Our steelwork customers move fabricated sections between bays on floor rails. They want a low battery-driven transfer cart with a flat deck, led by one person on foot.

1. Payload 10,000 kg, centred. Up to a quarter may stand on one foot of 100 x 100 mm, anywhere on the deck.
2. Deck 2,500 x 1,500 mm, at most 550 mm above the rail head. Overall limit, with everything that sticks out: 2,900 x 1,800 mm.
3. Track, level: 12 kg/m light rail, 70 mm high, head 38 mm, 1,100 mm between the heads.
4. 24 m/min both ways. Stops fully loaded from that speed within 300 mm, and brakes by itself if power fails.
5. Four hours of driving per charge. 48 V, like the customers' other trucks. Charged indoors on the cart, to EN 62485.
6. Works from a wireless handset or a corded pendant, with an emergency stop on the cart.
7. A dead cart can be freed by hand with under 150 N, and nobody can leave it unbraked.
8. Survives hitting a track stop at full speed and load.
9. Empty mass at most 1,600 kg. Liftable in slings.
10. Fitters can remove the drive with the wheels in place, and change batteries without lifting the cart.
11. Dusty covered halls, occasional splashes.
12. 60 carts a year. Making cost aim: 9,000 euros each.

We are a general handling-equipment builder. We cut, fold, machine, weld, mould small plastic parts and paint in house. Foundries, forges, extruders, presswork, heat treatment, plating and the usual component dealers are within reach.

**Design reasoning**

**What the load asks**

I allow 1,350 kg for the cart, so 11,350 kg rolls on four wheels: 11,350 x 9.81 / 4 = 27.8 kN each. The second load case is harsher on the deck: a quarter of the payload, 24.5 kN, on one 100 mm square foot.

Rolling resistance I take as 850 N, a little under 0.8 % of the weight. A gentle start at 0.15 m/s² adds 11,350 x 0.15 = 1,700 N. So the drive must push with 2.55 kN.

**Fitting wheels and beams under a low deck**

I set the deck 490 mm above the rail. A 350 mm wheel would ease the tread pressure, but it would leave 210 mm of beam depth over the bearings and raise the starting torque by 37 %. With a 255 mm tread the beam keeps 257.5 mm. The pressure is then 27,800 / (255 x 22) = 5.0 N/mm² on the flat 22 mm of the rail head. I make the wheel of 42CrMo4, hardened to 350 HB.

A box beam runs over each rail: two 8 mm webs, 152 mm apart inside, with the deck as top flange. The wheel rises through a window in a 20 mm seat plate. Between the wheels there is free height, so the beam deepens by 100 mm. If the whole payload stood across the middle, each beam would see 49 kN x 2.0 m / 4 = 24.5 kN m. That gives about 30 MPa, even through a vent hole. A straight beam would also be strong enough, but would sag about 0.5 mm instead of 0.25. The extra depth costs four bends in the bottom strip.

**A deck that takes one foot anywhere**

Thick plate alone would be heavy, so I use 8 mm plate on a grid. Five 120 x 55 x 6 channels cross between the beams. A foot at mid-span gives 24.5 kN x 992 / 4 = 6.1 kN m, or 131 MPa in a plain channel with no help from the deck. In the two channels beside the hatch, an 11 mm hole for a tray bolt in the lower flange raises that to about 150, against 235. Between the channels stand ribs 80 x 8, mostly 144 mm apart. The longest spans 390 mm and sees about 125 MPa if it carries the foot alone.

Batteries could slide out sideways, but blocks 220 mm high would need a huge hole in a beam web. They go in from above, through a hatch of 870 x 545 mm with five ribs. One hatch rib carrying the foot over 496 mm sees about 165 MPa. Near the hatch's edges I estimate up to 230 MPa locally, which would leave almost nothing below the 235 MPa yield of S235. So the 46 kg hatch with its ribs, the ledges and the deck plate are S355, for 355 / 230 = 1.54, and the edge must be tested. The deck must be empty to open it.

**One drive for two wheels**

Driving one wheel is cheapest. But 2.55 kN acting 580 mm off centre yaws the cart and presses its flanges on the rails with about 0.7 kN over the 2.0 m wheelbase. Two geared motors avoid that, at the price of two brakes and two controllers. The cost aim decides: one motor and reducer at one end, with a cross shaft to both wheels. The other end has no shaft, which leaves room for the control box.

The axle needs 2,550 x 0.1275 = 325 N m. A 1.1 kW motor at 1,500 rpm gives 7.0 N m, and through 50:1 at 94 % only 329 N m. I take 1.6 kW: 10.2 x 50 x 0.94 = 480 N m, and the controller's current limit allows no more. The reducer is rated 600 N m, and 1,000 for starts. Speed is 30 rpm x π x 0.255 = 24 m/min.

With half as much current again, the motor could briefly give 720 N m, or 360 for each side of the shaft. Taking the 30 mm coupling seat as only 26 mm round, for its keyway, that would be about 104 MPa in shear. If one wheel lost its grip, the other side would briefly take nearly twice that, close to yield. So the limit is set at 480 N m: a loaded start needs 325, and one side sees at most 139 MPa.

Gear couplings allow the shafts to lie 0.8 mm out of line. Their hubs stand 6 mm apart and no shaft enters the gap. With the sleeves slid back, the drive drops straight down while the wheels stay. It hangs from a channel clamped between two deepened ribs, whose 18 mm holes leave room for alignment.

Left bare, the couplings' bolt heads would turn within reach of a hand under the deck. So a 6 mm hood, welded to the seat plate, covers each coupling from above, and a folded trough of 2 mm sheet closes it from below. Four M6 bolts hold the trough, which comes off before the drive. Its outer end is square and the bearing's cover round, so a gap about 25 mm wide stays at each lower corner, some 80 mm from the bolt heads. A finger fits in there, so sheet corners must still close both gaps.

Each wheel sits on its own short C45 axle between two 22210 spherical roller bearings. Even with the rail 17 mm off the wheel's middle, the worse bearing carries 16.1 kN against its 104 kN rating. Shims of 0 to 4 mm between the housings and the seat plates take up welding error. Covers with lip seals keep the dust out.

**Stopping, and freeing a dead cart**

A 9 N m spring-applied brake on the motor's tail gives about 480 N m at the axle, or 3.76 kN at the rail. With rolling resistance that slows the full cart at 0.41 m/s²: 0.4² / (2 x 0.41) = 0.20 m, and some 230 mm with the brake's closing time. Full, the driven wheels need a grip of only 0.07. Empty, they may slide, but the light cart still stops short.

A release that locks open is convenient and wrong here. A T-handle at the side pulls the brake's lever through a cable, 33 mm for 10 degrees, with an estimated 90 N. Springs close the brake when it is let go, and a switch on the release opens the stop chain.

In a crash the cart brings ½ x 11,350 x 0.4² = 908 J. Two polyurethane buffers must take it, 454 J each. Behind each, a 20 mm block between the webs carries an estimated 35 kN.

**Energy, gas and wiring**

Lithium would save weight, but the mass limit doesn't need it and the cost aim speaks against it. Four 12 V, 160 Ah sealed lead-acid blocks do. At the rated 38 A they last 160 / 38 = 4.2 h; steady rolling needs only 850 x 0.4 = 340 W at the rails.

For charging, EN 62485 gives 0.05 x 24 cells x 0.008 x 160 = 1.54 m³/h of air, and 28 x 1.54 = 43 cm² of opening. Four tubes of 56 mm bore through the beams give 98 cm², and no load on the deck can cover them.

Cables leave the box through glands, and all but the near lamp's run in steel conduits under the channels. The battery leads are 16 mm², with an 80 A fuse at the plus pole. The stop buttons, radio stop, charging socket and release switch share a two-channel chain that cuts the contactor's coil, the controller's enable and the brake's current.

**Making and putting together**

Sixty carts a year don't pay for press tools. The frame is laser-cut S235 and S355 plate and sawn stock, welded deck face down and then painted. Wheels (240 a year) and bearing housings (480) justify patterns: they are cast and machined. Axles and covers are turned. Motor, reducer, brake, couplings, bearings and electrical modules are bought.

Wheel sets bolt up from below, then the drive is lifted in and aligned, and the troughs close its couplings in. Tray and box follow. The batteries go in from above, and last the cart is set on its rails.

**Check against the brief**

1. Payload: beams, ribs and channels met by hand calculation, with at most 165 MPa against a yield of 235 or more; the single foot on plate, hatch edge and end plates to be tested.
2. Met: deck 2,500 x 1,500 at 490 mm; overall 2,618 x 1,626 mm over buffers and hoist rings.
3. Met: the wheels' 20 mm flanges run between the heads with 12 mm of side play in all.
4. Speed met, 24 m/min. Stop on the brake about 230 mm, to be tested; ramping down at 0.15 m/s² would take about 530 mm, so the controller is set to slow the cart at 0.35: 0.4² / (2 x 0.35) = 0.23 m, to be tested with the radio's delay. That takes (11,350 x 0.35 - 850) x 0.1275 = 398 N m at the axle, within the limit of 480. Braking on power loss met.
5. Met: 4.2 h at rated current if the full 160 Ah is drawn, and steady rolling needs only about a quarter of the rated power; 48 V; 98 cm² of vent against 43.
6. Met with the radio handset and a stop button on the door. The pendant has its socket, but is a loose accessory still to be chosen, like the charger.
7. Self-closing release met; the 90 N pull to be tested. Moving the full cart then takes an estimated 1 kN, while someone holds the handle. So a 750 kg lever hoist comes with each cart, to pull between one of the hoist rings and a fixed point ahead. If it asks 300 N at its full 7.4 kN, 1 kN takes about 40 N at the hand, to be tested.
8. Not shown yet: the buffer's force curve must give 454 J within 35 kN, or a larger buffer is needed. Crash to be tested.
9. About 1,350 kg against 1,600, to be weighed. If two of the four 1 t rings carry it at 45 degrees, each sees about 955 kg, so slings may lean no further. Should the cart weigh over 1,414 kg, it needs stronger rings or steeper slings; lifting to be tested.
10. Met: the 6 mm between the hubs frees the drive, whose carrier clears the end plate's arch by 27 mm even before it is lowered. The 483 mm battery blocks lift out between ledges 496 mm apart.
11. Seals and door gasket are fitted, and a sprung flap covers the charging socket, which would otherwise stand open; splash and dust to be tested.
12. Not costed, so the 9,000 euros are not shown; bought parts, material and hours must be priced before release. One drive, lead-acid blocks and a laser-cut frame serve the aim.

One need is missed: nothing senses an obstacle. The person walking beside the cart must watch the track. A safety scanner at each end must trip the stop chain from beyond the 230 mm stopping distance; its price strains the cost aim. Still to be worked out are the scanners' places between the buffers, clear of box and lamps, their fields for either direction, and their wiring into the chain. The model below doesn't have them, and they must be in before the cart is released.

design.py (build123d, millimetres) builds the pieces and their assembly, and ends with product, the parts list, where each made piece names the folder of its shop programs. Its other words: bodies: what moves as one, the first standing still; joins: how the copies of a body hold; joints: a tree, each at 0 in the pose drawn; after: joints that move first; holds_by: the pair that keeps a setting, or hand, or load; lifts_off: kept on by its weight, or free to be pulled out; stops: copies that meet at the end of a range; loops: pins that close a linkage; couples: gears, screws, belts and cables; springs: their two ends; cables: drawn only; order: each copy with the way it comes from, and how far; show: about six seconds of the product at work; stands: false if it is held, hung or bolted down; mounted: what a wall, door or bench holds; along: threaded on before the wire is fixed; carries: the load of its use; yearly: how many are made in a year; spec: the ratings, loads, sizes and flows of such a product; drives: what moves each axis; tools: tool points with their payload; unit: two parts of one bought reducer or screw. Part 1 of 5:

FILE: design.py
"""Battery rail transfer cart, 10 t, with a flat deck of 2500 x 1500."""

import math

from build123d import *


# ---- Track and running gear
RAIL_H, RAIL_HEAD, RAIL_FOOT = 70, 38, 70  # light rail of 12 kg/m, GB/T 11264
RAIL_L, RAIL_END = 4000, 1340  # the track runs on toward -y
GAUGE = 1100  # between the rail heads
WHEEL_D, WHEEL_W = 255, 120
WHEEL_X, AXLE_Y = 580, 1000
AXLE_Z = RAIL_H + WHEEL_D / 2
TREAD_SINK = 0.03  # tread and rail flatten each other under the rated load
TRAVEL = (-1500, 250)

# ---- Deck and hatch
DECK_W, DECK_L, DECK_CORNER = 1500, 2500, 3
DECK_Z = RAIL_H + 490
PLATE = 8  # deck and frame
UNDER = DECK_Z - PLATE
HATCH_W, HATCH_L, HATCH_Y, HATCH_GAP = 870, 545, -265, 2
HATCH_LONG_ROW = [(x, 258) for x in (-390, -130, 130, 390)]
HATCH_SHORT_ROW = [(420, y) for y in (-95, 95)]
HATCH_SCREWS = [(s * x, s * y) for row in (HATCH_LONG_ROW, HATCH_SHORT_ROW) for s in (1, -1) for x, y in row]
HATCH_SINK = 18  # countersink for ISO 10642 M8
HOOK_HOLE, HOOK_SPAN = 14, 500
LEDGE_W, LEDGE_T, LEDGE_LAP = 50, 10, 24.5  # flat bar under the hatch's rim; a battery passes between the ledges with 13 to spare
LEDGE_X, LEDGE_Y = HATCH_W / 2 - LEDGE_LAP + LEDGE_W / 2, HATCH_L / 2 - LEDGE_LAP + LEDGE_W / 2
LONG_LEDGE, SHORT_LEDGE = 2 * LEDGE_X + LEDGE_W, 2 * LEDGE_Y - LEDGE_W
RIB_COUNT, RIB_PITCH, RIB_H, RIB_TOE = 5, 140, 80, 40  # under the hatch, for a quarter of the load on one foot of 100 x 100
EDGE_BAR_L, EDGE_BAR_H, EDGE_BAR_GAP = 800, 50, 8  # flat bars across the ribs' ends spread their load along the long ledges; the gap to a ledge takes a fillet weld of 6
RIB_L = SHORT_LEDGE - 2 * (EDGE_BAR_GAP + PLATE)  # ribs and edge bars drop in between the long ledges
PLUG_D, PLUG_Y, PLUG_COUNT = 14, 13, RIB_COUNT + 2  # plug welds hang the long ledges from the deck at each rib

# ---- Ends and sides of the frame; the plates hang from the deck's underside
FRAME_X, FACE_Y = 730, 1235
CORNER_T, CORNER_X = 6, 325  # the corner plates double the end plate behind the buffers
END_Y = FACE_Y - CORNER_T - PLATE  # inner face of the end plates
END_DEEP, END_SHALLOW, END_ARCH, END_BLEND = 282, 122, 285, 50
END_FOOT = END_ARCH + END_DEEP - END_SHALLOW  # the arch falls at 45 degrees
BUFFER_X, BUFFER_DROP, BUFFER_D, BUFFER_L, BUFFER_STUD = 612, 108, 90, 72, 12
BLOCK_H, BLOCK_T = 120, 20  # between the webs behind each buffer: it takes the stud, and 35 kN in a crash at full load
LIFT_Y, LIFT_Z, LIFT_BOSS, LIFT_PLAY = 600, UNDER - 82, 50, 0.3  # four bosses for swivel hoist rings, from the outer webs through the side plates
LIFT_X, LIFT_BOLT, LIFT_TAP = DECK_W / 2 + 5, 16, 32  # the rings swing up outside the deck's edge
EYE_REACH, EYE_OUT, EYE_D, EYE_HOLE, EYE_T = 60, 30, 56, 28, 20  # a ring's eye takes a shackle of 2 to 4.75 t

# ---- Box beams over the rails
BEAM_INSIDE = 152  # between the webs
WEB_IN, WEB_OUT = WHEEL_X - BEAM_INSIDE / 2 - PLATE, WHEEL_X + BEAM_INSIDE / 2 + PLATE
SEAT_T, SEAT_REACH = 20, 220  # seat plate, and how far it reaches inboard of the axle
SEAT_W = 2 * (FRAME_X - PLATE - WHEEL_X)
LIFT_BOSS_L = LIFT_X - WEB_OUT
WINDOW_W, WINDOW_L, WINDOW_R = 140, 290, 15  # for the wheel
CENTRE_H = 75  # axle to the housing's foot
SHIM_T = 2  # on each foot; packs of 0 to 4 take up the weldment's error, and bring the axles into one plane within 0.5
SEAT_Z = AXLE_Z + CENTRE_H + SHIM_T
WEB_H = UNDER - SEAT_Z - SEAT_T
BELLY, BELLY_ANGLE, BELLY_LAND, BELLY_W = 100, 30, 60, 200  # the beams deepen between the wheels
BELLY_END = AXLE_Y - SEAT_REACH
BELLY_KNEE = BELLY_END - BELLY_LAND
BELLY_FLAT = BELLY_KNEE - BELLY / math.tan(math.radians(BELLY_ANGLE))
PLATE_BEND = 12  # inside radius in frame plate
SNIPE = 15  # corners cut off ribs to pass the fillet welds
DIAPHRAGM_H, DIAPHRAGM_YS = 240, (-800, -400, 0, 400, 800)
GUSSET_W = FRAME_X - PLATE - WEB_OUT
GUSSET_H, GUSSET_TOE, GUSSET_YS = 230, 15, (-680, -520, -175, 175, 520, 680)
SHEAR_BAR = 16  # square bar at both ends of each housing
TUBE_OUT, TUBE_PLAY = 6, 0.3  # tubes through the beams stand out for their fillet welds
VENT_D, VENT_WALL, VENT_Z, VENT_SPAN = 60, 2, UNDER - 45, 390  # four tubes let the battery's gas out from under the deck, at both sides: 98 cm2, where EN 62485 asks 43
VENT_L, VENT_YS = FRAME_X - WEB_IN + 2 * TUBE_OUT, (HATCH_Y - VENT_SPAN / 2, HATCH_Y + VENT_SPAN / 2)

# ---- Grid under the deck
CHANNEL_H, CHANNEL_W, CHANNEL_T = 120, 55, 6  # cross beams
CHANNEL_L = 2 * WEB_IN
BAY = LEDGE_Y + LEDGE_W / 2  # half the battery bay
FRONT_PITCH, REAR_PITCH = (END_Y + HATCH_Y - BAY) / 2, (END_Y - HATCH_Y - BAY) / 3
FRONT_BEAMS = [HATCH_Y - BAY - k * FRONT_PITCH for k in range(2)]
REAR_BEAMS = [HATCH_Y + BAY + k * REAR_PITCH for k in range(3)]
STIFFENER_PITCH, STIFFENER_H = 144, 80
STIFFENER_XS = [(CHANNEL_H + PLATE) / 2 + SHIM_T + k * STIFFENER_PITCH for k in range(3)]  # the drive's carrier and its shims fit between the middle pair
HANGER_FOOT, HANGER_BOLT, HANGER_MARGIN = 70, 45, 30  # angles that carry the box and the release cable
CONDUIT_D, CONDUIT_WALL = 42, 2
CONDUIT_Z = UNDER - CHANNEL_H - CONDUIT_D / 2
LONG_CONDUIT, LONG_CONDUIT_AT = 1250, (-450, -750)  # length, and x, y of its front end
SHORT_CONDUIT, SHORT_CONDUIT_AT = 420, (-390, -960)
LAMP_X, LAMP_Y, LAMP_Z, LAMP_D, LAMP_H = 385, 1165, 420, 92, 150
LAMP_PCD, LAMP_TURN, LAMP_EAR, LAMP_WAY = 112, 60, 4, 16
LAMP_CONDUIT_AT = (-LAMP_X, 620)  # a second short conduit keeps the far lamp's cable off the coupling
SHELF_T, SHELF_MARGIN = 6, 70
CLIP_BAR, CLIP_BAR_HOLE, CLIP_BAR_AT, BUNDLE_FALL = (195, 30, 6), 175, (610, 300), 45  # it holds the drive's cables halfway from conduit to motor; y, z on the left web

# ---- Wheel; z runs outward along the axle
FLANGE_H, FLANGE_T, FLANGE_LEAN, FLANGE_ROOT, FLANGE_TIP = 20, 25, 10, 5, 4  # 12 mm of side play in all; a wheel may lift 10 before the rail leaves the flank
FLANGE_D = WHEEL_D + 2 * FLANGE_H
TREAD_CHAMFER = 4
WHEEL_BORE, HUB_D, RIM_D, DISC_T = 65, 116, 196, 26
POCKET_DRAFT, POCKET_R = 7, 12
LEAD_IN, CAST_STOCK = 1, 2.5

# ---- Axles, bearings, housings and covers
BEARING_BORE, BEARING_OD, BEARING_W, BEARING_Z = 50, 90, 23, 108  # spherical roller bearing 22210
PRESS, JOURNAL_FIT = 0.06, 0.02  # ISO 286 s6 in the wheel, m6 in the bearings
COLLAR_D, COLLAR_W = 76, 12
WHEEL_SEAL, DRIVE_SEAL = (60, 80, 8), (45, 62, 8)  # DIN 3760 A: shaft, bore, width
GROOVE_D, GROOVE_W = 47, 2.15  # DIN 471 for a shaft of 50
SHOULDER, CLIP_Z = BEARING_Z - BEARING_W / 2, BEARING_Z + BEARING_W / 2
AXLE_END = CLIP_Z + 7
HOUSING_W, HOUSING_D, HOUSING_BLEND, DRAFT = 44, 136, 15, 1.5
FOOT_L, FOOT_T, FOOT_BOLTS, FOOT_HOLE, FOOT_SPOT, SPOT_DEPTH = 224, 26, 176, 17.5, 34, 2
NIPPLE_M, NIPPLE_SPOT, NIPPLE_DEPTH, GREASE_WAY = 8, 16, 9, 7  # M8 x 1, DIN 71412
COVER_D, COVER_T, COVER_PCD, COVER_TAP = 130, 10, 110, 14
END_PLAY = 0.2  # of an outer ring between its covers, so that both covers seat
SPIGOT_D, SPIGOT_L = BEARING_OD - 0.1, (HOUSING_W - BEARING_W - END_PLAY) / 2
COVER_RECESS, RECESS_FLOOR, SEAL_LIP = 80, 2, 4
BOSS_D, BOSS_H = 84, 15  # round the drive cover's seal
SHAFT_GAP = 2  # between a cover and the axle, on the diameter

# ---- Cross shaft and couplings; keys to DIN 6885 A: width, height, length, depth in the shaft, depth in the hub
SHAFT_D, SHAFT_FIT = 32, 0.04
COUPLING_X, COUPLING_D, COUPLING_T, COUPLING_HUB, COUPLING_L, COUPLING_PCD = 350, 110, 10, 54, 57, 92
COUPLING_BORE, COUPLING_PRESS = 30, 0.045  # ISO 286 H7/u6: the fit alone carries 600 N m, and the key secures it
SEAT_LEAD = 0.5  # in the hub's mouth, so that it stops on the shaft's shoulder
COUPLING_GAP, SLEEVE_D, SLEEVE_L, SLEEVE_PLAY = 6, 72, 29, 0.4  # between the hubs; the sleeve on each flange
SEAL_CORD, SEAL_GROOVE, SEAL_AT = 3, (2.4, 4), 25.5  # an O-ring keeps the grease in each sleeve; its groove's depth from the hub, and width
COUPLING_MODULE, COUPLING_TEETH, TEETH_AT, TEETH_PLAY = 1.5, 40, (11, 21), 0.04  # each hub rocks 1.5 degrees in its sleeve, so the shafts may lie 0.8 out of line
FITTED_D, FITTED_L, FITTED_SHANK = 9, 32, 17  # four fitted bolts join the flanges
SHAFT_END, SHAFT_SHOULDER = COUPLING_X - COUPLING_GAP / 2 - 1, COUPLING_X - COUPLING_GAP / 2 - COUPLING_L  # no shaft reaches into the gap, so the drive drops straight out
STUB_END, STUB_SHOULDER = (WHEEL_X - 2 * COUPLING_X + x for x in (SHAFT_END, SHAFT_SHOULDER))
COUPLING_KEY_AT, HUB_KEY_AT = 29, 45  # from a coupling hub's face, and from the shaft's middle
KEY_FROM_GAP = COUPLING_GAP / 2 + COUPLING_KEY_AT
WHEEL_KEY, COUPLING_KEY, HUB_KEY = (18, 11, 100, 7, 4.4), (8, 7, 50, 4, 3.3), (10, 8, 80, 5, 3.3)
MOTOR_KEY, BRAKE_KEY = (8, 7, 40, 4, 3.3), (6, 6, 18, 3.5, 2.8)
HOOD_X, HOOD_T, HOOD_W, HOOD_DROP = 262, 6, 184, 55  # an angle over each coupling; its lip ends 6 above the cross shaft
GUARD_X, GUARD_L, GUARD_W, GUARD_RIM, GUARD_SLOT, GUARD_BOLTS = 362, 168, 140, 22, 44, (110, 164)  # a trough under each hood, from the shaft to 4 short of the bearing housing
GUARD_H = CENTRE_H + SHIM_T + GUARD_W / 2

# ---- Bevel-helical reducer, motor and brake; they are bolted to the frame, and the reducer's hub bearings carry the cross shaft
OUTPUT_STAGE, MIDDLE_STAGE, BEVEL_STAGE = (35, 140), (25, 100), (24, 75)  # pitch circles of pinion and wheel
STAGE_RATIOS = [wheel / pinion for pinion, wheel in (OUTPUT_STAGE, MIDDLE_STAGE, BEVEL_STAGE)]
RATIO, MESH_GAP = math.prod(STAGE_RATIOS), 0.5
PINION_Y, BEVEL_Y = sum(OUTPUT_STAGE) / 2, sum(OUTPUT_STAGE + MIDDLE_STAGE) / 2  # the two lay shafts, from the axle
GEAR_ROOM, OUTPUT_FACE, MIDDLE_FACE, BEVEL_FACE = 34, (-32, 4), (8, 32), 12  # along the axle
HUB_BEARING, HUB_BEARING_AT, HUB_SEAL, LAY_BEARING = (50, 80, 16), 50, (50, 72, 8), (20, 47, 14)  # bore, outside, width
PINION_BEARING, INPUT_BEARING, INPUT_SEAL = (25, 52, 15), (40, 68, 15), (40, 62, 7)
REDUCER_W, BARREL_W, BARREL_D, FIN_H, BELL_D = 160, 110, 166, 9, 138
HUB_END, HUB_SCREW_AT = 92, 86  # two M6 set screws hold the hollow hub along the shaft
REDUCER_TOP, REDUCER_FOOT, REDUCER_BOLTS = 150, (116, 184, 12), (60, 130)  # M12
NOSE_H, NOSE_Y, INPUT_Y, INPUT_T = 124, 205, 265, 10  # the case round the lay shafts, and the motor's flange, from the axle
B14_D, B14_SPIGOT, B14_PCD, MOTOR_SHAFT = 140, 95, 115, 24  # IEC 90 B14
MOTOR_D, MOTOR_L, TAIL_D = 150, 230, 19
MOTOR_GLAND_X, MOTOR_GLAND_YS = 130, (33, 11, -11, -33)
BRAKE_D, BRAKE_L, BRAKE_PCD, BRAKE_GLAND = 128, 48.4, 112, (82, -37)
CARRIER_Z, CARRIER_TAIL, CARRIER_PITCH, CARRIER_BOLT_Z = AXLE_Z + REDUCER_TOP, 80, 80, 32  # a channel on the reducer's foot, between two hangers
CARRIER_BOLTS = [(k - 0.5) * CARRIER_PITCH for k in range(4)]  # M12 in each side, from the axle toward the motor: under 1.2 kN on a bolt at full torque, and 6 kN of grip
CARRIER_REACH, CARRIER_EDGE, CARRIER_SHIM = CARRIER_BOLTS[-1] + HANGER_MARGIN, 25, (290, 44)
ALIGN_HOLE = 18  # in the hangers: the drive shifts 3 each way, and is set in line with the axles within 0.2

# ---- Brake release: a cable from a T-handle at the right side; the brake is off only while the handle is held out
YOKE_AT, YOKE_R, YOKE_W, YOKE_T, YOKE_PIN, RELEASE_SWING = 32, 68, 16, 6, 8, 10  # the brake's hand release
RELEASE_Y, RELEASE_Z = 280, UNDER - CHANNEL_H - HANGER_BOLT  # the handle lies under the side plate, between two gussets and inside the frame's outline
LEVER_L, LEVER_T, LEVER_EYE, LEVER_PILOT, LEVER_HOLE = RELEASE_Z - AXLE_Z, 8, 22, 15, 6
RELEASE_PULL = round(LEVER_L * math.sin(math.radians(RELEASE_SWING)))  # with about 90 N; the handle's own stop takes any more
RETURN_D, RETURN_WIRE, RETURN_COILS, RETURN_FREE, RETURN_L = 19, 1.4, 10, 76, 62  # it draws the cable back with 10 to 34 N
BRACKET_LEG, FERRULE, NIPPLE_D = 80, (-12, 22, 42), 10  # the cable's abutment; the ends of its ferrule's M8 thread and of its sleeve, from the spring's seat; the wire's nipple
RELEASE_TUBE_D, RELEASE_TUBE_L = 24, WEB_OUT - WEB_IN + 2 * TUBE_OUT  # the handle's guide is screwed into a tube through the beam
GUIDE_M, GUIDE_THREAD, GUIDE_TAP, GUIDE_L = 16, 18, 22, 70
CASING_D, WIRE_D, STEM_D, GRIP_D, GRIP_L, GRIP_OUT = 6, 2, 10, 16, 80, 50

# ---- Battery
CELL_W, CELL_L, CELL_H, CELL_GAP = 170, 483, 220, 8  # four blocks of 12 V, 160 Ah; they go in bare, with this gap all round
CELL_PITCH = CELL_W + CELL_GAP
POST_X, POST_Y, POST_H = 50, 200, 12
LUG_T, LUG_CABLE, FUSE_CABLE = 3, (36, 5.5), (52, 11)  # where the cable leaves a lug and the fuse: how far from the pole, and how high
FUSE_TURN, LAST_LUG_TURN, LINK_BOW = -15, 135, 40  # the links are bows of flexible cable, so each block may shift by itself
CARRY_Y, CARRY_L, CARRY_W, CARRY_H, CARRY_T = 110, 130, 20, 42, 10  # two handles on each lid
PACKER_W, PACKER_H, PACKER_T, PACKER_Y = 40, 230, 12, 205  # foam, slid in last on a blade: 2 either way in the blocks' size leave it squeezed by 20 to 47 %
TRAY_T, TRAY_BEND, TRAY_H, TRAY_END = 4, 5, 240, 190
TRAY_W, TRAY_L = 4 * CELL_PITCH + CELL_GAP + 2 * TRAY_T, CELL_L + 2 * (CELL_GAP + TRAY_T)
TRAY_Z = UNDER - CHANNEL_H - TRAY_H
TRAY_BOLT_XS, TRAY_BOLT_IN, TRAY_EDGE = (-280, 0, 280), 30, 20  # M10 through the hatch beams' flanges
LOOSE_HOLE = 13.5  # for M10 under a large washer, where welds and bends set the nuts' places
LEAD_D, BUNDLE_D, BUNDLE_R, BUNDLE_TURN = 9, 20, 6.2, 165  # a battery lead; the drive's five cables together, and their circle
P_CLIPS = {LEAD_D: (13, 5, 283), BUNDLE_D: (18, 8, 299)}  # from the cable to the screw; the rubber's straight run, and its arc
LEAD_CLIP_XS = (270, 45, -180)  # M5 in the hatch beam's back, for the minus lead
TAB_Y, TAB_W = -165, 30  # a tab on the tray's left wall carries the plus lead's clip
TAB_HOLE = TRAY_T + CELL_H + POST_H + FUSE_CABLE[1] + P_CLIPS[LEAD_D][0]
TAB_H = TAB_HOLE + TAB_W / 2
PAD_T, PAD_SQUEEZE = 20, 6  # foam: 2 either way in the blocks' height leave it squeezed by 20 to 40 %
TONGUE_W, TONGUE_H, TONGUE_OUT = 80, TRAY_T + CELL_H + PAD_T - PAD_SQUEEZE, 43
CLAMP_W, CLAMP_H, CLAMP_T, CLAMP_BOLT = 50, 25, 5, TRAY_W / 2 + 28  # channel
CLAMP_L = TRAY_W + 2 * TONGUE_OUT

# ---- Control box; x to the right, y up, z toward the operator, 0 in the middle of the door's face
DOOR_W, DOOR_H, DOOR_Y, DOOR_Z = 450, 280, -1226, 285
SHEET, SHEET_BEND, SEAM = 2, 2, 0.25
DOOR_LIP, BOX_DEEP = 11, 200
BOX_W, BOX_H = DOOR_W - 4 * SHEET, DOOR_H - 4 * SHEET
HINGE_D, HINGE_SPAN = 10, 170
HINGE_X, HINGE_Z = 3 - BOX_W / 2, -SHEET - HINGE_D / 2  # the barrels overhang the rim, so that the door's edge stays clear of it
RIM_T, RIM_W, RIM_CORNER = 3, 22, 8
RIM_Z = -SHEET - HINGE_D - RIM_T
SHELL_DEEP = BOX_DEEP + RIM_Z
GASKET_W, GASKET_T = 10, 14  # squeezed to 10 between door and rim
DOOR_OPEN = 90
STAY_W, STAY_T, STAY_PIN, STAY_PLAY, STAY_FOOT, STAY_OUT = 16, 3, 6, 0.3, (36, 42), 32  # the stay that stops the open door
STAY_Y = RIM_W - BOX_H / 2  # its pin's foot lies on the rim's lower edge
STAY_PIVOT, STAY_CATCH = Vector(HINGE_X + 60, 0, -SHEET - STAY_OUT), Vector(HINGE_X + 130, 0, RIM_Z + RIM_T - STAY_OUT)  # on the door, and in the box; the arm's tail swings short of the wiring
HINGE_AT = Vector(HINGE_X, 0, HINGE_Z)
STAY_REACH = (HINGE_AT + (STAY_PIVOT - HINGE_AT).rotate(Axis.Y, -DOOR_OPEN) - STAY_CATCH).length
COLUMN, ROW = 125, 75
STOP_AT, METER_AT, KEY_AT = (-COLUMN, ROW), (0, ROW), (COLUMN, ROW)
CHARGE_AT, TOGGLE_AT, SELECTOR_AT = (-COLUMN, -ROW), (0, -ROW), (COLUMN, -ROW)
BUTTON_HOLE, NOTCH_W, NOTCH_TOP = 22.3, 3.2, 12.95  # IEC 60947-5-1 panel hole
TOGGLE_HOLE, TOGGLE_PIVOT, TOGGLE_TILT, LEGEND_T = 12.2, 6, 13, 1.5
METER, METER_CUT = (53, 30), (48.4, 26.4)
CHARGE, CHARGE_R, CHARGE_SCREWS = (42, 24), 5, 56
CAP_T, CAP_W, CAP_HINGE, CAP_OPEN = 1.5, 43, (17, 5), 100  # the socket's sprung flap: its frame's thickness, its width, its pin's y and z from the socket's middle
LATCH_X, LATCH_W, LATCH_L, LATCH_PIVOT, LATCH_KEY = 175, 28, 88, 30, -22
LATCH_HOLE, LATCH_SCREWS = 16.4, (10, -37)
CAM_REACH = 22
KEEPER_X, KEEPER_H, KEEPER_DROP = LATCH_X + 13, 24, 4  # the tongue of the rim that the cam turns behind
GLAND_HOLE, PENDANT_HOLE, AERIAL_HOLE = 16.2, 20.2, 6.5  # M16 glands, GX20 socket, SMA socket
LEFT_GLANDS = [(-84, -146), (-66, -112), (-42, -84)]  # y, z: battery plus, battery minus, far lamp
RIGHT_GLAND, PENDANT_AT = (85, -130), (-72, -48)  # y, z
BACK_GLANDS = [(-162, 100), (-162, 65), (-162, 30), (-195, 100), (-195, 65)]  # x, y: phases, Hall sensors, brake
AERIAL_AT, AERIAL_L = (200, -165), 35  # x, z: it hangs under the box, below the frame's skirts and in sight of the operator
HANDSET, HANDSET_AT, HOLDER_T = (130, 45, 22), (142, -78), 2  # the radio handset is kept on the box's floor; x, z
TIE_X, TIE_Y, TIE_DEEP = -140, 101, -80  # the door's cables are tied high on the door and on the box's floor
TIE_W, TIE_T, TIE_PAD, TIE_SEAT = 4.8, 1.2, 22, 4.5  # cable tie, and its mount
LOOM_PITCH, LOOM = 4.3, (9, 17.5)  # eight cables, two by four
BOX_BOLTS, BOX_BOLT_Z, ROOF_W = (520, 80), -105, 552  # M8 through the ears of the roof
BOX_HANGER_Z = DOOR_Z + BOX_H / 2
PANEL_W, PANEL_H, PANEL_T, PANEL_X, PANEL_STUDS, SPACER = 350, 210, 4, 30, (320, 180), 6  # back plate
PANEL_Z = SHEET + SPACER + PANEL_T - BOX_DEEP
# Modules on the back plate: middle, and the places of their M4 screws from it
CONTROLLER = ((8, 57), [(x, y) for x in (-69, 69) for y in (-35, 35)])
CONTACTOR = ((112, 57), [(0, -37), (0, 37)])
RECEIVER = ((172, 35), [(0, -41), (0, 41)])
CONVERTER = ((145, -58), [(0, -41), (0, 41)])
RAIL_Y, BREAKER_Y = -55, 5  # the breakers have a column to themselves, with 90 free above and below for their cables
DIN_RAIL = ((20, RAIL_Y), [(-75, 0), (75, 0)])
BREAKER_RAIL = ((-108, BREAKER_Y), [(-25, 0), (25, 0)])
MODULE_SCREWS = [(cx + x, cy + y) for (cx, cy), spots in (CONTROLLER, CONTACTOR, RECEIVER, CONVERTER, DIN_RAIL, BREAKER_RAIL) for x, y in spots]
EAR_T, DIN_H, DIN_T = 3, 7.5, 1  # EN 60715 top-hat rail
POLE_W, POLE_H, POLE_DEEP, ENTRY = 18, 80, 58, 42  # modular devices, DIN 43880; their cables enter the top and the bottom face
BREAKER_X, CHARGE_BREAKER_X, CHARGE_RELAY_X, SAFETY_X, RELAY_XS, TERMINALS_X = -97, -133, -52, -28, (-4, 14), 64

# ---- Fasteners; screws in tapped holes and weld nuts, the set screws, the release's guide and the buffers' studs go in with thread locker, but for the hatch's, and the poles', which have spring washers
CLEAR = {3: 3.4, 4: 4.5, 5: 5.5, 6: 6.6, 8: 9, 10: 11, 12: 13.5}
CORE = {4: 3.3, 5: 4.2, 8: 6.8, 12: 10.2, 16: 14}
HEXAGON = {5: (8, 3.5, 4.7), 6: (10, 4, 5.2), 8: (13, 5.3, 6.8), 10: (16, 6.4, 8.4), 12: (18, 7.5, 10.8), 16: (24, 10, 14.8)}  # flats, head, nut
WASHER = {8: (8.4, 16, 1.6), 12: (13, 24, 2.5), 16: (17, 30, 3)}  # ISO 7089: bore, outside, thickness
POLE_SPRING = (8.4, 18, 2)  # DIN 6796 for M8, pressed flat from 2.6
POLE_STACK = LUG_T + WASHER[8][2] + POLE_SPRING[2]
LARGE_WASHER = (10.5, 30, 2.5)  # ISO 7093 for M10
THICK_WASHER = (13, 35, 5)  # DIN 6340 for M12, hardened; it bridges the hangers' wide holes
LOCK_NUT = {6: 7, 8: 9.2}  # height over the nylon insert
THIN_NUT = (13, 4)  # ISO 4035 M8: flats, height
WELD_NUT = {5: (10, 4), 10: (17, 8), 12: (19, 10)}  # DIN 929: flats, height
PAN_HEAD = {3: (5.6, 2.4), 4: (8, 3.1), 5: (9.5, 3.7)}

UP = (Align.CENTER, Align.CENTER, Align.MIN)
DOWN = (Align.CENTER, Align.CENTER, Align.MAX)


# ======== Shared features
def turned(points, rounds=()):
    """A body of revolution about z through points (radius, z); rounds: (number of a corner, its radius)."""
    with BuildPart() as part:
        with BuildSketch(Plane.XZ) as section:
            Polygon(*points, align=None)
            for k, radius in rounds:
                fillet(section.vertices().sort_by_distance((*points[k], 0))[0], radius)
        revolve(axis=Axis.Z)
    return part.part


def ring(inside, outside, low, high):
    return turned([(inside / 2, low), (outside / 2, low), (outside / 2, high), (inside / 2, high)])


def plate(points, thick, rounds=()):
    """A flat plate on z = 0 through points (x, y); rounds: (number of a corner, its radius)."""
    with BuildPart() as part:
        with BuildSketch() as outline:
            Polygon(*points, align=None)
            for k, radius in rounds:
                fillet(outline.vertices().sort_by_distance((*points[k], 0))[0], radius)
        extrude(amount=thick, dir=(0, 0, 1))
    return part.part


def mirrored(half):
    """An outline that is symmetric about x = 0, from the points of its right half."""
    return [*half, *[(-x, y) for x, y in reversed(half)]]


def fold(span, rise, thick, radius, wider=0):
    """A wall folded up through 90 degrees from a sheet's edge at y = 0; above the bend it is wider at both ends."""
    out = radius + thick
    with BuildPart() as wall:
        with BuildSketch(Plane.YZ):
            with Locations((0, out)):
                Circle(out)
                Circle(radius, mode=Mode.SUBTRACT)
            Rectangle(out, out, align=Align.MIN, mode=Mode.INTERSECT)
        extrude(amount=span / 2, both=True)
        with Locations((0, radius, out)):
            Box(span + 2 * wider, thick, rise - out, align=(Align.CENTER, Align.MIN, Align.MIN))
    return wall.part


def brim(span, reach, thick, radius):
    """A flange folded outward (+y) from the top of a wall whose outer face is y = 0; its upper face is z = 0."""
    with BuildPart() as flange:
        with Locations(Plane((0, -thick, -radius - thick), x_dir=(-1, 0, 0), z_dir=(0, 1, 0))):
            add(fold(span, reach + thick, thick, radius))
    return flange.part


def key_seat(key, shaft):
    """The closed keyway in a shaft along z, at its top (+y)."""
    wide, high, long, deep, _ = key
    with BuildPart() as seat:
        with BuildSketch(Plane.ZX.offset(shaft / 2 - deep)):
            SlotOverall(long, wide)
        extrude(amount=high)
    return seat.part


def keyway(key, bore, long):
    """The open keyway of a hub along z, at its top (+y)."""
    with BuildPart() as way:
        Box(key[0], bore / 2 + key[4], long, align=(Align.CENTER, Align.MIN, Align.CENTER))
    return way.part


def hexagon(flats, low, high):
    """A hexagon with its corners chamfered at both ends."""
    corner, edge = 0.58 * flats, 0.05 * flats
    with BuildPart() as part:
        with BuildSketch(Plane.XY.offset(low)):
            RegularPolygon(flats / 2, 6, major_radius=False)
        extrude(amount=high - low)
        add(turned([(0, low), (0.49 * flats, low), (corner, low + edge), (corner, high - edge), (0.49 * flats, high), (0, high)]), mode=Mode.INTERSECT)
    return part.part


# ======== Deck and frame
def make_deck():
    with BuildPart() as deck:
        with BuildSketch():
            RectangleRounded(DECK_W, DECK_L, DECK_CORNER)
            with Locations((0, HATCH_Y)):
                RectangleRounded(HATCH_W + 2 * HATCH_GAP, HATCH_L + 2 * HATCH_GAP, DECK_CORNER + HATCH_GAP, mode=Mode.SUBTRACT)
        extrude(amount=PLATE)
    return deck.part


def make_hatch():
    with BuildPart() as hatch:
        with BuildSketch():
            RectangleRounded(HATCH_W, HATCH_L, DECK_CORNER)
            with GridLocations(HOOK_SPAN, 0, 2, 1):
                Circle(HOOK_HOLE / 2, mode=Mode.SUBTRACT)
        extrude(amount=PLATE)
        with Locations(*[(x, y, PLATE) for x, y in HATCH_SCREWS]):
            CounterSinkHole(CLEAR[8] / 2, HATCH_SINK / 2, counter_sink_angle=90)
    return hatch.part


def make_hatch_rib():
    end, slope = RIB_L / 2, RIB_H - RIB_TOE
    with BuildPart() as hatch_rib:
        add(plate(mirrored([(end - slope, -RIB_H), (end, -RIB_TOE), (end, 0)]), PLATE))
    return hatch_rib.part


def make_hatch_edge_bar():
    with BuildPart() as bar:
        Box(EDGE_BAR_L, PLATE, EDGE_BAR_H, align=DOWN)
    return bar.part


def make_long_ledge():
    with BuildPart() as ledge:
        Box(LONG_LEDGE, LEDGE_W, LEDGE_T, align=DOWN)
        with Locations(*[(x, y - LEDGE_Y) for x, y in HATCH_LONG_ROW]):
            Hole(8 / 2)  # M8
        with Locations((0, PLUG_Y)), GridLocations(RIB_PITCH, 0, PLUG_COUNT, 1):
            Hole(PLUG_D / 2)
    return ledge.part


def make_short_ledge():
    with BuildPart() as ledge:
        Box(LEDGE_W, SHORT_LEDGE, LEDGE_T, align=DOWN)
        with Locations(*[(x - LEDGE_X, y) for x, y in HATCH_SHORT_ROW]):
            Hole(8 / 2)  # M8
    return ledge.part


def make_end_plate():
    outline = mirrored([(END_ARCH, -END_SHALLOW), (END_FOOT, -END_DEEP), (FRAME_X, -END_DEEP), (FRAME_X, 0)])
    with BuildPart() as end:
        add(plate(outline, PLATE, [(0, END_BLEND), (7, END_BLEND)]))
        with Locations((-BUFFER_X, -BUFFER_DROP), (BUFFER_X, -BUFFER_DROP)):
            Hole(CLEAR[12] / 2)
    return end.part


def make_buffer_block():
    with BuildPart() as block:
        Box(BEAM_INSIDE, BLOCK_H, BLOCK_T, align=DOWN)
        with Locations((BUFFER_X - WHEEL_X, 0)):
            Hole(BUFFER_STUD / 2)  # M12
    return block.part


def make_corner_plate():
    outline = [(CORNER_X, 0), (CORNER_X, END_ARCH - CORNER_X - END_SHALLOW), (END_FOOT, -END_DEEP), (FRAME_X, -END_DEEP), (FRAME_X, 0)]
    with BuildPart() as corner:
        add(plate(outline, CORNER_T))
        with Locations((BUFFER_X, -BUFFER_DROP)):
            Hole(CLEAR[12] / 2)
    return corner.part


def vent_holes():
    with BuildSketch() as holes:
        with Locations(*[(y, VENT_Z - UNDER) for y in VENT_YS]):
            Circle((VENT_D + TUBE_PLAY) / 2)
    return holes.sketch


def make_web():
    """All four are alike; in the left beam, the hole for the release's tube vents the box."""
    outline = mirrored([(BELLY_FLAT, -WEB_H - BELLY), (BELLY_KNEE, -WEB_H), (END_Y, -WEB_H), (END_Y, 0)])
    with BuildPart() as web:
        add(plate(outline, PLATE, [(0, PLATE_BEND), (7, PLATE_BEND), (1, PLATE_BEND + PLATE), (6, PLATE_BEND + PLATE)]))
        extrude(vent_holes(), amount=PLATE, mode=Mode.SUBTRACT)
        with Locations((RELEASE_Y, RELEASE_Z - UNDER)):
            Hole((RELEASE_TUBE_D + TUBE_PLAY) / 2)
    return web.part


def make_vent_tube():
    return ring(VENT_D - 2 * VENT_WALL, VENT_D, 0, VENT_L)


def make_release_tube():
    with BuildPart() as tube:
        add(ring(CORE[GUIDE_M], RELEASE_TUBE_D, -RELEASE_TUBE_L, 0))
        Cylinder(GUIDE_M / 2, GUIDE_TAP, align=DOWN, mode=Mode.SUBTRACT)  # M16
    return tube.part


def make_bottom_flange():
    shift = PLATE * math.tan(math.radians(BELLY_ANGLE / 2))
    inner = [(BELLY_END, BELLY + PLATE), (BELLY_KNEE, BELLY + PLATE), (BELLY_FLAT, PLATE)]
    outer = [(BELLY_FLAT + shift, 0), (BELLY_KNEE + shift, BELLY), (BELLY_END, BELLY)]
    tight, wide = PLATE_BEND, PLATE_BEND + PLATE
    rounds = [(k, r) for j, r in ((0, wide), (1, tight), (4, wide), (5, tight)) for k in (j, 11 - j)]
    with BuildPart() as flange:
        with Locations(Plane.XZ.offset(-BELLY_W / 2)):
            add(plate(mirrored(outer + inner), BELLY_W, rounds))
    return flange.part


def make_diaphragm():
    side = BEAM_INSIDE / 2
    with BuildPart() as diaphragm:
        add(plate(mirrored([(side, -DIAPHRAGM_H), (side, -SNIPE), (side - SNIPE, 0)]), PLATE))
    return diaphragm.part


def make_seat_plate():
    with BuildPart() as seat:
        with BuildSketch():
            with Locations((0, -SEAT_REACH)):
                Rectangle(SEAT_W, END_Y - BELLY_END, align=(Align.CENTER, Align.MIN))
            RectangleRounded(WINDOW_W, WINDOW_L, WINDOW_R, mode=Mode.SUBTRACT)
        extrude(amount=SEAT_T)
        with GridLocations(2 * BEARING_Z, FOOT_BOLTS, 2, 2):
            Hole(16 / 2)  # M16
    return seat.part


def make_shear_stop():
    with BuildPart() as stop:
        Box(HOUSING_W, SHEAR_BAR, SHEAR_BAR)
    return stop.part


def make_wheel_gusset():
    outline = [(0, SNIPE - WEB_H), (SNIPE, -WEB_H), (GUSSET_W, -WEB_H), (GUSSET_W, 0), (SNIPE, 0), (0, -SNIPE)]
    with BuildPart() as gusset:
        add(plate(outline, PLATE))
    return gusset.part


def make_side_gusset():
    outline = [(0, -GUSSET_H), (GUSSET_TOE, -GUSSET_H), (GUSSET_W, -END_SHALLOW), (GUSSET_W, 0), (SNIPE, 0), (0, -SNIPE)]
    with BuildPart() as gusset:
        add(plate(outline, PLATE))
    return gusset.part


def make_side_plate():
    with BuildPart() as side:
        with BuildSketch():
            Rectangle(2 * END_Y, END_SHALLOW, align=(Align.CENTER, Align.MAX))
            with Locations((0, LIFT_Z - UNDER)), GridLocations(2 * LIFT_Y, 0, 2, 1):
                Circle((LIFT_BOSS + LIFT_PLAY) / 2, mode=Mode.SUBTRACT)
            add(vent_holes(), mode=Mode.SUBTRACT)
        extrude(amount=PLATE)
    return side.part


def make_lifting_boss():
    with BuildPart() as boss:
        Cylinder(LIFT_BOSS / 2, LIFT_BOSS_L, align=DOWN)
        Cylinder(CORE[LIFT_BOLT] / 2, LIFT_TAP + 6, align=DOWN, mode=Mode.SUBTRACT)
        Cylinder(LIFT_BOLT / 2, LIFT_TAP, align=DOWN, mode=Mode.SUBTRACT)  # M16
    return boss.part


def channel(start, end):
    """Along x, with its back on z = 0."""
    with BuildPart() as part:
        with BuildSketch(Plane.YZ.offset(start)):
            Rectangle(CHANNEL_H, CHANNEL_W, align=(Align.CENTER, Align.MIN))
            with Locations((0, CHANNEL_T)):
                Rectangle(CHANNEL_H - 2 * CHANNEL_T, CHANNEL_W, align=(Align.CENTER, Align.MIN), mode=Mode.SUBTRACT)
        extrude(amount=end - start)
    return part.part


def make_cross_beam():
    return channel(-CHANNEL_L / 2, CHANNEL_L / 2)


def make_hatch_beam():
    with BuildPart() as beam:
        add(make_cross_beam())
        with Locations(*[Pos(x, CHANNEL_H / 2, TRAY_BOLT_IN) * Rot(90, 0, 0) for x in TRAY_BOLT_XS]):
            Cylinder(CLEAR[10] / 2, CHANNEL_T, align=UP, mode=Mode.SUBTRACT)
        with Locations(*[(x, 0) for x in LEAD_CLIP_XS]):
            Hole(5 / 2)  # M5
    return beam.part


def rib_top(pitch):
    """A rib's upper edge, from the back of one cross beam to the inside of the one before, notched round the channel's upper flange."""
    return [(pitch, -SNIPE), (pitch - SNIPE, 0), (CHANNEL_W + SNIPE, 0), (CHANNEL_W, -SNIPE), (CHANNEL_T, -SNIPE)]


def stiffener(pitch):
    with BuildPart() as rib:
        add(plate([(CHANNEL_T, -STIFFENER_H), (pitch, -STIFFENER_H), *rib_top(pitch)], PLATE))
    return rib.part


def make_short_stiffener():
    return stiffener(FRONT_PITCH)


def make_long_stiffener():
    return stiffener(REAR_PITCH)


def hanger(span, rise, d):
    """An angle with a hole at each end of a span along x, or one where the span is nil; the leg stands at +y."""
    long, out = span + 2 * HANGER_MARGIN, PLATE_BEND + PLATE
    with BuildPart() as part:
        with Locations((0, HANGER_BOLT - out)):
            Box(long, HANGER_FOOT - out, PLATE, align=(Align.CENTER, Align.MAX, Align.MIN))
            add(fold(long, rise, PLATE, PLATE_BEND))
        with GridLocations(span, 0, 2 if span else 1, 1):
            Hole(d / 2)
    return part.part


def make_box_hanger():
    return hanger(BOX_BOLTS[1], UNDER - BOX_HANGER_Z, 8)  # M8


def make_release_bracket():
    return hanger(0, BRACKET_LEG, CLEAR[8])


def make_drive_hanger():
    """A middle rib of the last bay, deepened down to the carrier, with a toe under the cross beam."""
    axle_at, bolts = AXLE_Y - REAR_BEAMS[2], CARRIER_Z + CARRIER_BOLT_Z - UNDER
    toe, low, throat = axle_at - CARRIER_REACH, bolts - CARRIER_EDGE, CHANNEL_W + SNIPE
    jaw = [(CHANNEL_T, SNIPE - CHANNEL_H), (throat, SNIPE - CHANNEL_H), (throat, -CHANNEL_H), (toe, -CHANNEL_H)]
    with BuildPart() as cheek:
        add(plate([*jaw, (toe, low), (axle_at + CARRIER_TAIL, low), (REAR_PITCH, SNIPE - END_SHALLOW), *rib_top(REAR_PITCH)], PLATE, [(1, 6), (2, 6), (4, SNIPE)]))
        with Locations(*[(axle_at - y, bolts) for y in CARRIER_BOLTS]):
            Hole(ALIGN_HOLE / 2)
    return cheek.part


def make_drive_carrier():
    """x runs from the axle toward the motor."""
    with BuildPart() as carrier:
        add(channel(-CARRIER_TAIL, CARRIER_REACH))
        with GridLocations(*reversed(REDUCER_BOLTS), 2, 2):
            Hole(CLEAR[12] / 2)
        with Locations(*[Pos(x, 0, CARRIER_BOLT_Z) * Rot(90, 0, 0) for x in CARRIER_BOLTS]):
            Hole(CLEAR[12] / 2)
    return carrier.part


def make_carrier_shim():
    with BuildPart() as shim:
        with BuildSketch():
            RectangleRounded(*CARRIER_SHIM, DECK_CORNER)
            with GridLocations(CARRIER_PITCH, 0, len(CARRIER_BOLTS), 1):
                Circle(CLEAR[12] / 2, mode=Mode.SUBTRACT)
        extrude(amount=SHIM_T)
    return shim.part


def make_clip_bar():
    with BuildPart() as bar:
        Box(*CLIP_BAR, align=(Align.MIN, Align.CENTER, Align.MAX))
        with Locations((CLIP_BAR_HOLE, 0)):
            Hole(5 / 2)  # M5
    return bar.part


def make_lamp_shelf():
    right, front = WEB_IN - LAMP_X, LAMP_Y - END_Y
    outline = [(-SHELF_MARGIN, front), (right - SNIPE, front), (right, front + SNIPE), (right, SHELF_MARGIN), (-SHELF_MARGIN, SHELF_MARGIN)]
    with BuildPart() as shelf:
        add(plate(outline, SHELF_T, [(4, SNIPE)]))
        Hole(LAMP_WAY / 2)
        with PolarLocations(LAMP_PCD / 2, 3, start_angle=LAMP_TURN):
            Hole(5 / 2)  # M5
    return shelf.part


def make_long_conduit():
    return ring(CONDUIT_D - 2 * CONDUIT_WALL, CONDUIT_D, 0, LONG_CONDUIT)


def make_short_conduit():
    return ring(CONDUIT_D - 2 * CONDUIT_WALL, CONDUIT_D, 0, SHORT_CONDUIT)


# ======== Wheel sets
def wheel_pocket():
    """The hollow that is cast into each face of the wheel, between hub and rim."""
    top = WHEEL_W / 2 + 10
    lean = (top - DISC_T / 2) * math.tan(math.radians(POCKET_DRAFT))
    points = [(HUB_D / 2, DISC_T / 2), (RIM_D / 2, DISC_T / 2), (RIM_D / 2 + lean, top), (HUB_D / 2 - lean, top)]
    return turned(points, [(0, POCKET_R), (1, POCKET_R)])


def wheel_rim():
    """The outline (radius, z) from the inner face over flange and tread to the outer face, and its rounded corners."""
    face, tread, tip = WHEEL_W / 2, WHEEL_D / 2, FLANGE_D / 2
    root = FLANGE_T - face
    crest = root - (tip - tread) * math.tan(math.radians(FLANGE_LEAN))
    return [(tip, -face), (tip, crest), (tread, root), (tread, face - TREAD_CHAMFER), (tread - TREAD_CHAMFER, face)], [(0, FLANGE_TIP), (1, FLANGE_TIP), (2, FLANGE_ROOT)]


def make_wheel():
    bore, face, (rim, rounds) = WHEEL_BORE / 2, WHEEL_W / 2, wheel_rim()
    with BuildPart() as wheel:
        add(turned([*rim, (bore + LEAD_IN, face), (bore, face - LEAD_IN), (bore, LEAD_IN - face), (bore + LEAD_IN, -face)], rounds))
        with Locations(Rot(0, 0, 0), Rot(180, 0, 0)):
            add(wheel_pocket(), mode=Mode.SUBTRACT)
        add(keyway(WHEEL_KEY, WHEEL_BORE, WHEEL_W), mode=Mode.SUBTRACT)
    return wheel.part


def axle_steps(driven):
    """Diameter and outer end of each step, from the collar outward and from the collar inward."""
    journal = [(WHEEL_SEAL[0], SHOULDER), (BEARING_BORE + JOURNAL_FIT, AXLE_END)]
    stub = [(DRIVE_SEAL[0], STUB_SHOULDER), (COUPLING_BORE + COUPLING_PRESS, STUB_END)]
    return [(WHEEL_BORE + PRESS, WHEEL_W / 2), *journal], [(COLLAR_D, WHEEL_W / 2 + COLLAR_W), *journal, *(stub if driven else [])]


def stepped(steps):
    """The outline (radius, z) of shaft steps, each with a lead-in at its end."""
    points = []
    for (d, end), (after, _) in zip(steps, [*steps[1:], (0, 0)]):
        points += [(d / 2, end - LEAD_IN), (d / 2 - LEAD_IN, end), (after / 2, end)]
    return points


def axle(driven):
    outward, inward = axle_steps(driven)
    collar = [(COLLAR_D / 2, -WHEEL_W / 2), (outward[0][0] / 2, -WHEEL_W / 2)]
    with BuildPart() as part:
        add(turned([(r, -z) for r, z in reversed(stepped(inward))] + collar + stepped(outward)))
        with Locations(Rot(0, 0, 0), Rot(180, 0, 0)):
            add(ring(GROOVE_D, COLLAR_D, CLIP_Z, CLIP_Z + GROOVE_W), mode=Mode.SUBTRACT)
        add(key_seat(WHEEL_KEY, WHEEL_BORE), mode=Mode.SUBTRACT)
        if driven:
            with Locations((0, 0, COUPLING_X + KEY_FROM_GAP - WHEEL_X)):
                add(key_seat(COUPLING_KEY, COUPLING_BORE), mode=Mode.SUBTRACT)
    return part.part


def make_drive_axle():
    return axle(True)


def make_idle_axle():
    return axle(False)


def housing_body(stock):
    """The housing's drafted outside, with stock on its two faces, its foot and the foot's ends."""
    under = CENTRE_H - FOOT_T - SPOT_DEPTH
    with BuildPart() as body:
        with BuildSketch() as outline:
            Circle(HOUSING_D / 2)
            with Locations((0, under)):
                Rectangle(FOOT_L + 2 * stock, CENTRE_H + stock - under, align=(Align.CENTER, Align.MIN))
            fillet(outline.vertices().filter_by(lambda v: abs(v.Y - under) < 0.1 and abs(v.X) < HOUSING_D / 2), HOUSING_BLEND)
        extrude(amount=HOUSING_W / 2 + stock, taper=DRAFT)
        mirror(about=Plane.XY)
    return body.part


def make_bearing_housing():
    bore, face = BEARING_OD / 2, HOUSING_W / 2
    with BuildPart() as housing:
        add(housing_body(CAST_STOCK))
        with Locations((0, CENTRE_H)):
            Box(FOOT_L, 2 * CENTRE_H, HOUSING_W, align=(Align.CENTER, Align.MAX, Align.CENTER), mode=Mode.INTERSECT)
        add(turned([(0, -face), (bore + LEAD_IN, -face), (bore, LEAD_IN - face), (bore, face - LEAD_IN), (bore + LEAD_IN, face), (0, face)]), mode=Mode.SUBTRACT)
        with PolarLocations(COVER_PCD / 2, 4, start_angle=45):
            Hole(CORE[8] / 2)
            with Locations((0, 0, face), (0, 0, -face)):
                Cylinder(8 / 2, 2 * COVER_TAP, mode=Mode.SUBTRACT)  # M8
        with Locations(Plane.XZ.offset(FOOT_T - CENTRE_H)), GridLocations(FOOT_BOLTS, 0, 2, 1):
            Cylinder(FOOT_SPOT / 2, 2 * SPOT_DEPTH, align=UP, mode=Mode.SUBTRACT)
            Cylinder(FOOT_HOLE / 2, FOOT_T, align=DOWN, mode=Mode.SUBTRACT)
        with Locations(Plane.XZ.offset(HOUSING_D / 2 - SPOT_DEPTH)):
            Cylinder(NIPPLE_SPOT / 2, 2 * SPOT_DEPTH, align=UP, mode=Mode.SUBTRACT)
            Cylinder(NIPPLE_M / 2, NIPPLE_DEPTH, align=DOWN, mode=Mode.SUBTRACT)
            Cylinder(GREASE_WAY / 2, HOUSING_D / 2, align=DOWN, mode=Mode.SUBTRACT)
    return housing.part


def make_shim():
    with BuildPart() as shim:
        with BuildSketch():
            RectangleRounded(FOOT_L - 2, HOUSING_W, DECK_CORNER)
            with GridLocations(FOOT_BOLTS, 0, 2, 1):
                Circle(FOOT_HOLE / 2, mode=Mode.SUBTRACT)
        extrude(amount=SHIM_T)
    return shim.part


def cover(inside, top):
    """A spigoted cover; z = 0 lies on the housing. inside: its bore, from the outer face to the spigot; top: its outer face."""
    spigot, rim = SPIGOT_D / 2, COVER_D / 2
    mouth = [(COVER_RECESS / 2, LEAD_IN / 2 - SPIGOT_L), (COVER_RECESS / 2 + LEAD_IN / 2, -SPIGOT_L)]
    outside = [(spigot - LEAD_IN / 2, -SPIGOT_L), (spigot, LEAD_IN / 2 - SPIGOT_L), (spigot, 0), (rim, 0), (rim, COVER_T - LEAD_IN), (rim - LEAD_IN, COVER_T)]
    with BuildPart() as part:
        add(turned(inside + mouth + outside + top))
        with PolarLocations(COVER_PCD / 2, 4, start_angle=45):
            Hole(CLEAR[8] / 2)
    return part.part


def make_blind_cover():
    return cover([(0, COVER_T), (0, RECESS_FLOOR), (COVER_RECESS / 2, RECESS_FLOOR)], [])


def make_seal_cover():
    way, floor = (WHEEL_SEAL[0] + SHAFT_GAP) / 2, COVER_T - SEAL_LIP
    return cover([(way, COVER_T), (way, floor), (WHEEL_SEAL[1] / 2, floor)], [])

def make_drive_cover():
    way, seat, floor = (DRIVE_SEAL[0] + SHAFT_GAP) / 2, DRIVE_SEAL[1] / 2, BOSS_H - SEAL_LIP
    inside = [(way, BOSS_H), (way, floor), (seat, floor), (seat, RECESS_FLOOR + LEAD_IN / 2), (seat + LEAD_IN / 2, RECESS_FLOOR), (COVER_RECESS / 2, RECESS_FLOOR)]
    return cover(inside, [(BOSS_D / 2, COVER_T), (BOSS_D / 2, BOSS_H - LEAD_IN), (BOSS_D / 2 - LEAD_IN, BOSS_H)])


def make_cross_shaft():
    body, seat = (SHAFT_D - SHAFT_FIT) / 2, (COUPLING_BORE + COUPLING_PRESS) / 2
    half = [(body, SHAFT_SHOULDER), (seat, SHAFT_SHOULDER), *stepped([(2 * seat, SHAFT_END)])]
    with BuildPart() as shaft:
        add(turned([(r, -z) for r, z in reversed(half)] + half))
        for key, d, z in ((HUB_KEY, SHAFT_D, HUB_KEY_AT), (COUPLING_KEY, COUPLING_BORE, COUPLING_X - KEY_FROM_GAP)):
            with Locations((0, 0, z), (0, 0, -z)):
                add(key_seat(key, d), mode=Mode.SUBTRACT)
    return shaft.part


def make_coupling_hood():
    """It is welded to the seat plate's edge; x runs outward from the cart's middle, and z = 0 is the seat plate's underside."""
    lip, edge = HOOD_X + HOOD_T, WHEEL_X - SEAT_W / 2
    outline = [(HOOD_X, -HOOD_DROP), (lip, -HOOD_DROP), (lip, 0), (edge, 0), (edge, HOOD_T), (HOOD_X, HOOD_T)]
    with BuildPart() as hood:
        with Locations(Plane.XZ.offset(-HOOD_W / 2)):
            add(plate(outline, HOOD_W, [(2, HOOD_T), (5, 2 * HOOD_T)]))
        with Locations((GUARD_X, 0)), GridLocations(*GUARD_BOLTS, 2, 2):
            Hole(6 / 2)  # M6
    return hood.part


def make_coupling_guard():
    """A trough with one end wall, which is slotted for the cross shaft; the bearing's cover closes the other end but for its lower corners, which still need closing."""
    out = SHEET_BEND + SHEET
    wide = GUARD_W - 2 * out
    with BuildPart() as guard:
        Box(GUARD_L, wide, SHEET, align=UP)
        for turn in (0, 180):
            with Locations(Rot(0, 0, turn) * Pos(0, wide / 2)):
                add(fold(GUARD_L, GUARD_H - out, SHEET, SHEET_BEND))
                with Locations((0, out, GUARD_H)):
                    add(brim(GUARD_L, GUARD_RIM, SHEET, SHEET_BEND))
        with Locations(Rot(0, 0, 90) * Pos(0, GUARD_L / 2)):
            add(fold(wide, GUARD_H - out, SHEET, SHEET_BEND, SHEET_BEND - SEAM))
        with Locations(Plane.YZ.offset(-GUARD_L / 2 - out) * Pos(0, GUARD_W / 2)):
            Cylinder(GUARD_SLOT / 2, out, align=UP, mode=Mode.SUBTRACT)
            Box(GUARD_SLOT, GUARD_H, out, align=(Align.CENTER, Align.MIN, Align.MIN), mode=Mode.SUBTRACT)
        with GridLocations(*GUARD_BOLTS, 2, 2):
            Hole(CLEAR[6] / 2)
    return guard.part


# ======== Battery tray
def make_battery_tray():
    out = TRAY_BEND + TRAY_T
    wide, long, wider = TRAY_W - 2 * out, TRAY_L - 2 * out, TRAY_BEND - 2 * SEAM
    with BuildPart() as tray:
        Box(wide, long, TRAY_T, align=UP)
        for turn in (0, 180):
            with Locations(Rot(0, 0, turn) * Pos(0, long / 2)):
                add(fold(wide, TRAY_H - out, TRAY_T, TRAY_BEND))
                with Locations((0, out, TRAY_H)):
                    add(brim(wide, BAY + TRAY_BOLT_IN + TRAY_EDGE - TRAY_L / 2, TRAY_T, TRAY_BEND))
            with Locations(Rot(0, 0, turn + 90) * Pos(0, wide / 2)):
                add(fold(long, TRAY_END, TRAY_T, TRAY_BEND, wider))
                with Locations((0, TRAY_BEND, TRAY_END)):
                    Box(TONGUE_W, TRAY_T, TONGUE_H - out - TRAY_END, align=(Align.CENTER, Align.MIN, Align.MIN))
                with Locations((0, out, TONGUE_H)):
                    add(brim(TONGUE_W, TONGUE_OUT, TRAY_T, TRAY_BEND))
        with Locations(Plane.YZ.offset(-TRAY_W / 2) * Pos(TAB_Y, 0)):
            with Locations((0, TRAY_END)):
                Box(TAB_W, TAB_H - TRAY_END, TRAY_T, align=(Align.CENTER, Align.MIN, Align.MIN))
            with Locations((0, TAB_HOLE)):
                Cylinder(CLEAR[5] / 2, TRAY_T, align=UP, mode=Mode.SUBTRACT)
        with Locations(*[(x, s * (BAY + TRAY_BOLT_IN)) for x in TRAY_BOLT_XS for s in (1, -1)]):
            Hole(LOOSE_HOLE / 2)
        with GridLocations(2 * CLAMP_BOLT, 0, 2, 1):
            Hole(CLEAR[10] / 2)
        with GridLocations(2 * CELL_PITCH, 0, 2, 1):
            Hole(HOOK_HOLE / 2)  # drains
    return tray.part


def make_clamp_bar():
    with BuildPart() as bar:
        with BuildSketch(Plane.YZ):
            Rectangle(CLAMP_W, CLAMP_H, align=(Align.CENTER, Align.MIN))
            with Locations((0, CLAMP_T)):
                Rectangle(CLAMP_W - 2 * CLAMP_T, CLAMP_H, align=(Align.CENTER, Align.MIN), mode=Mode.SUBTRACT)
        extrude(amount=CLAMP_L / 2, both=True)
        with GridLocations(2 * CLAMP_BOLT, 0, 2, 1):
            Hole(LOOSE_HOLE / 2)
    return bar.part
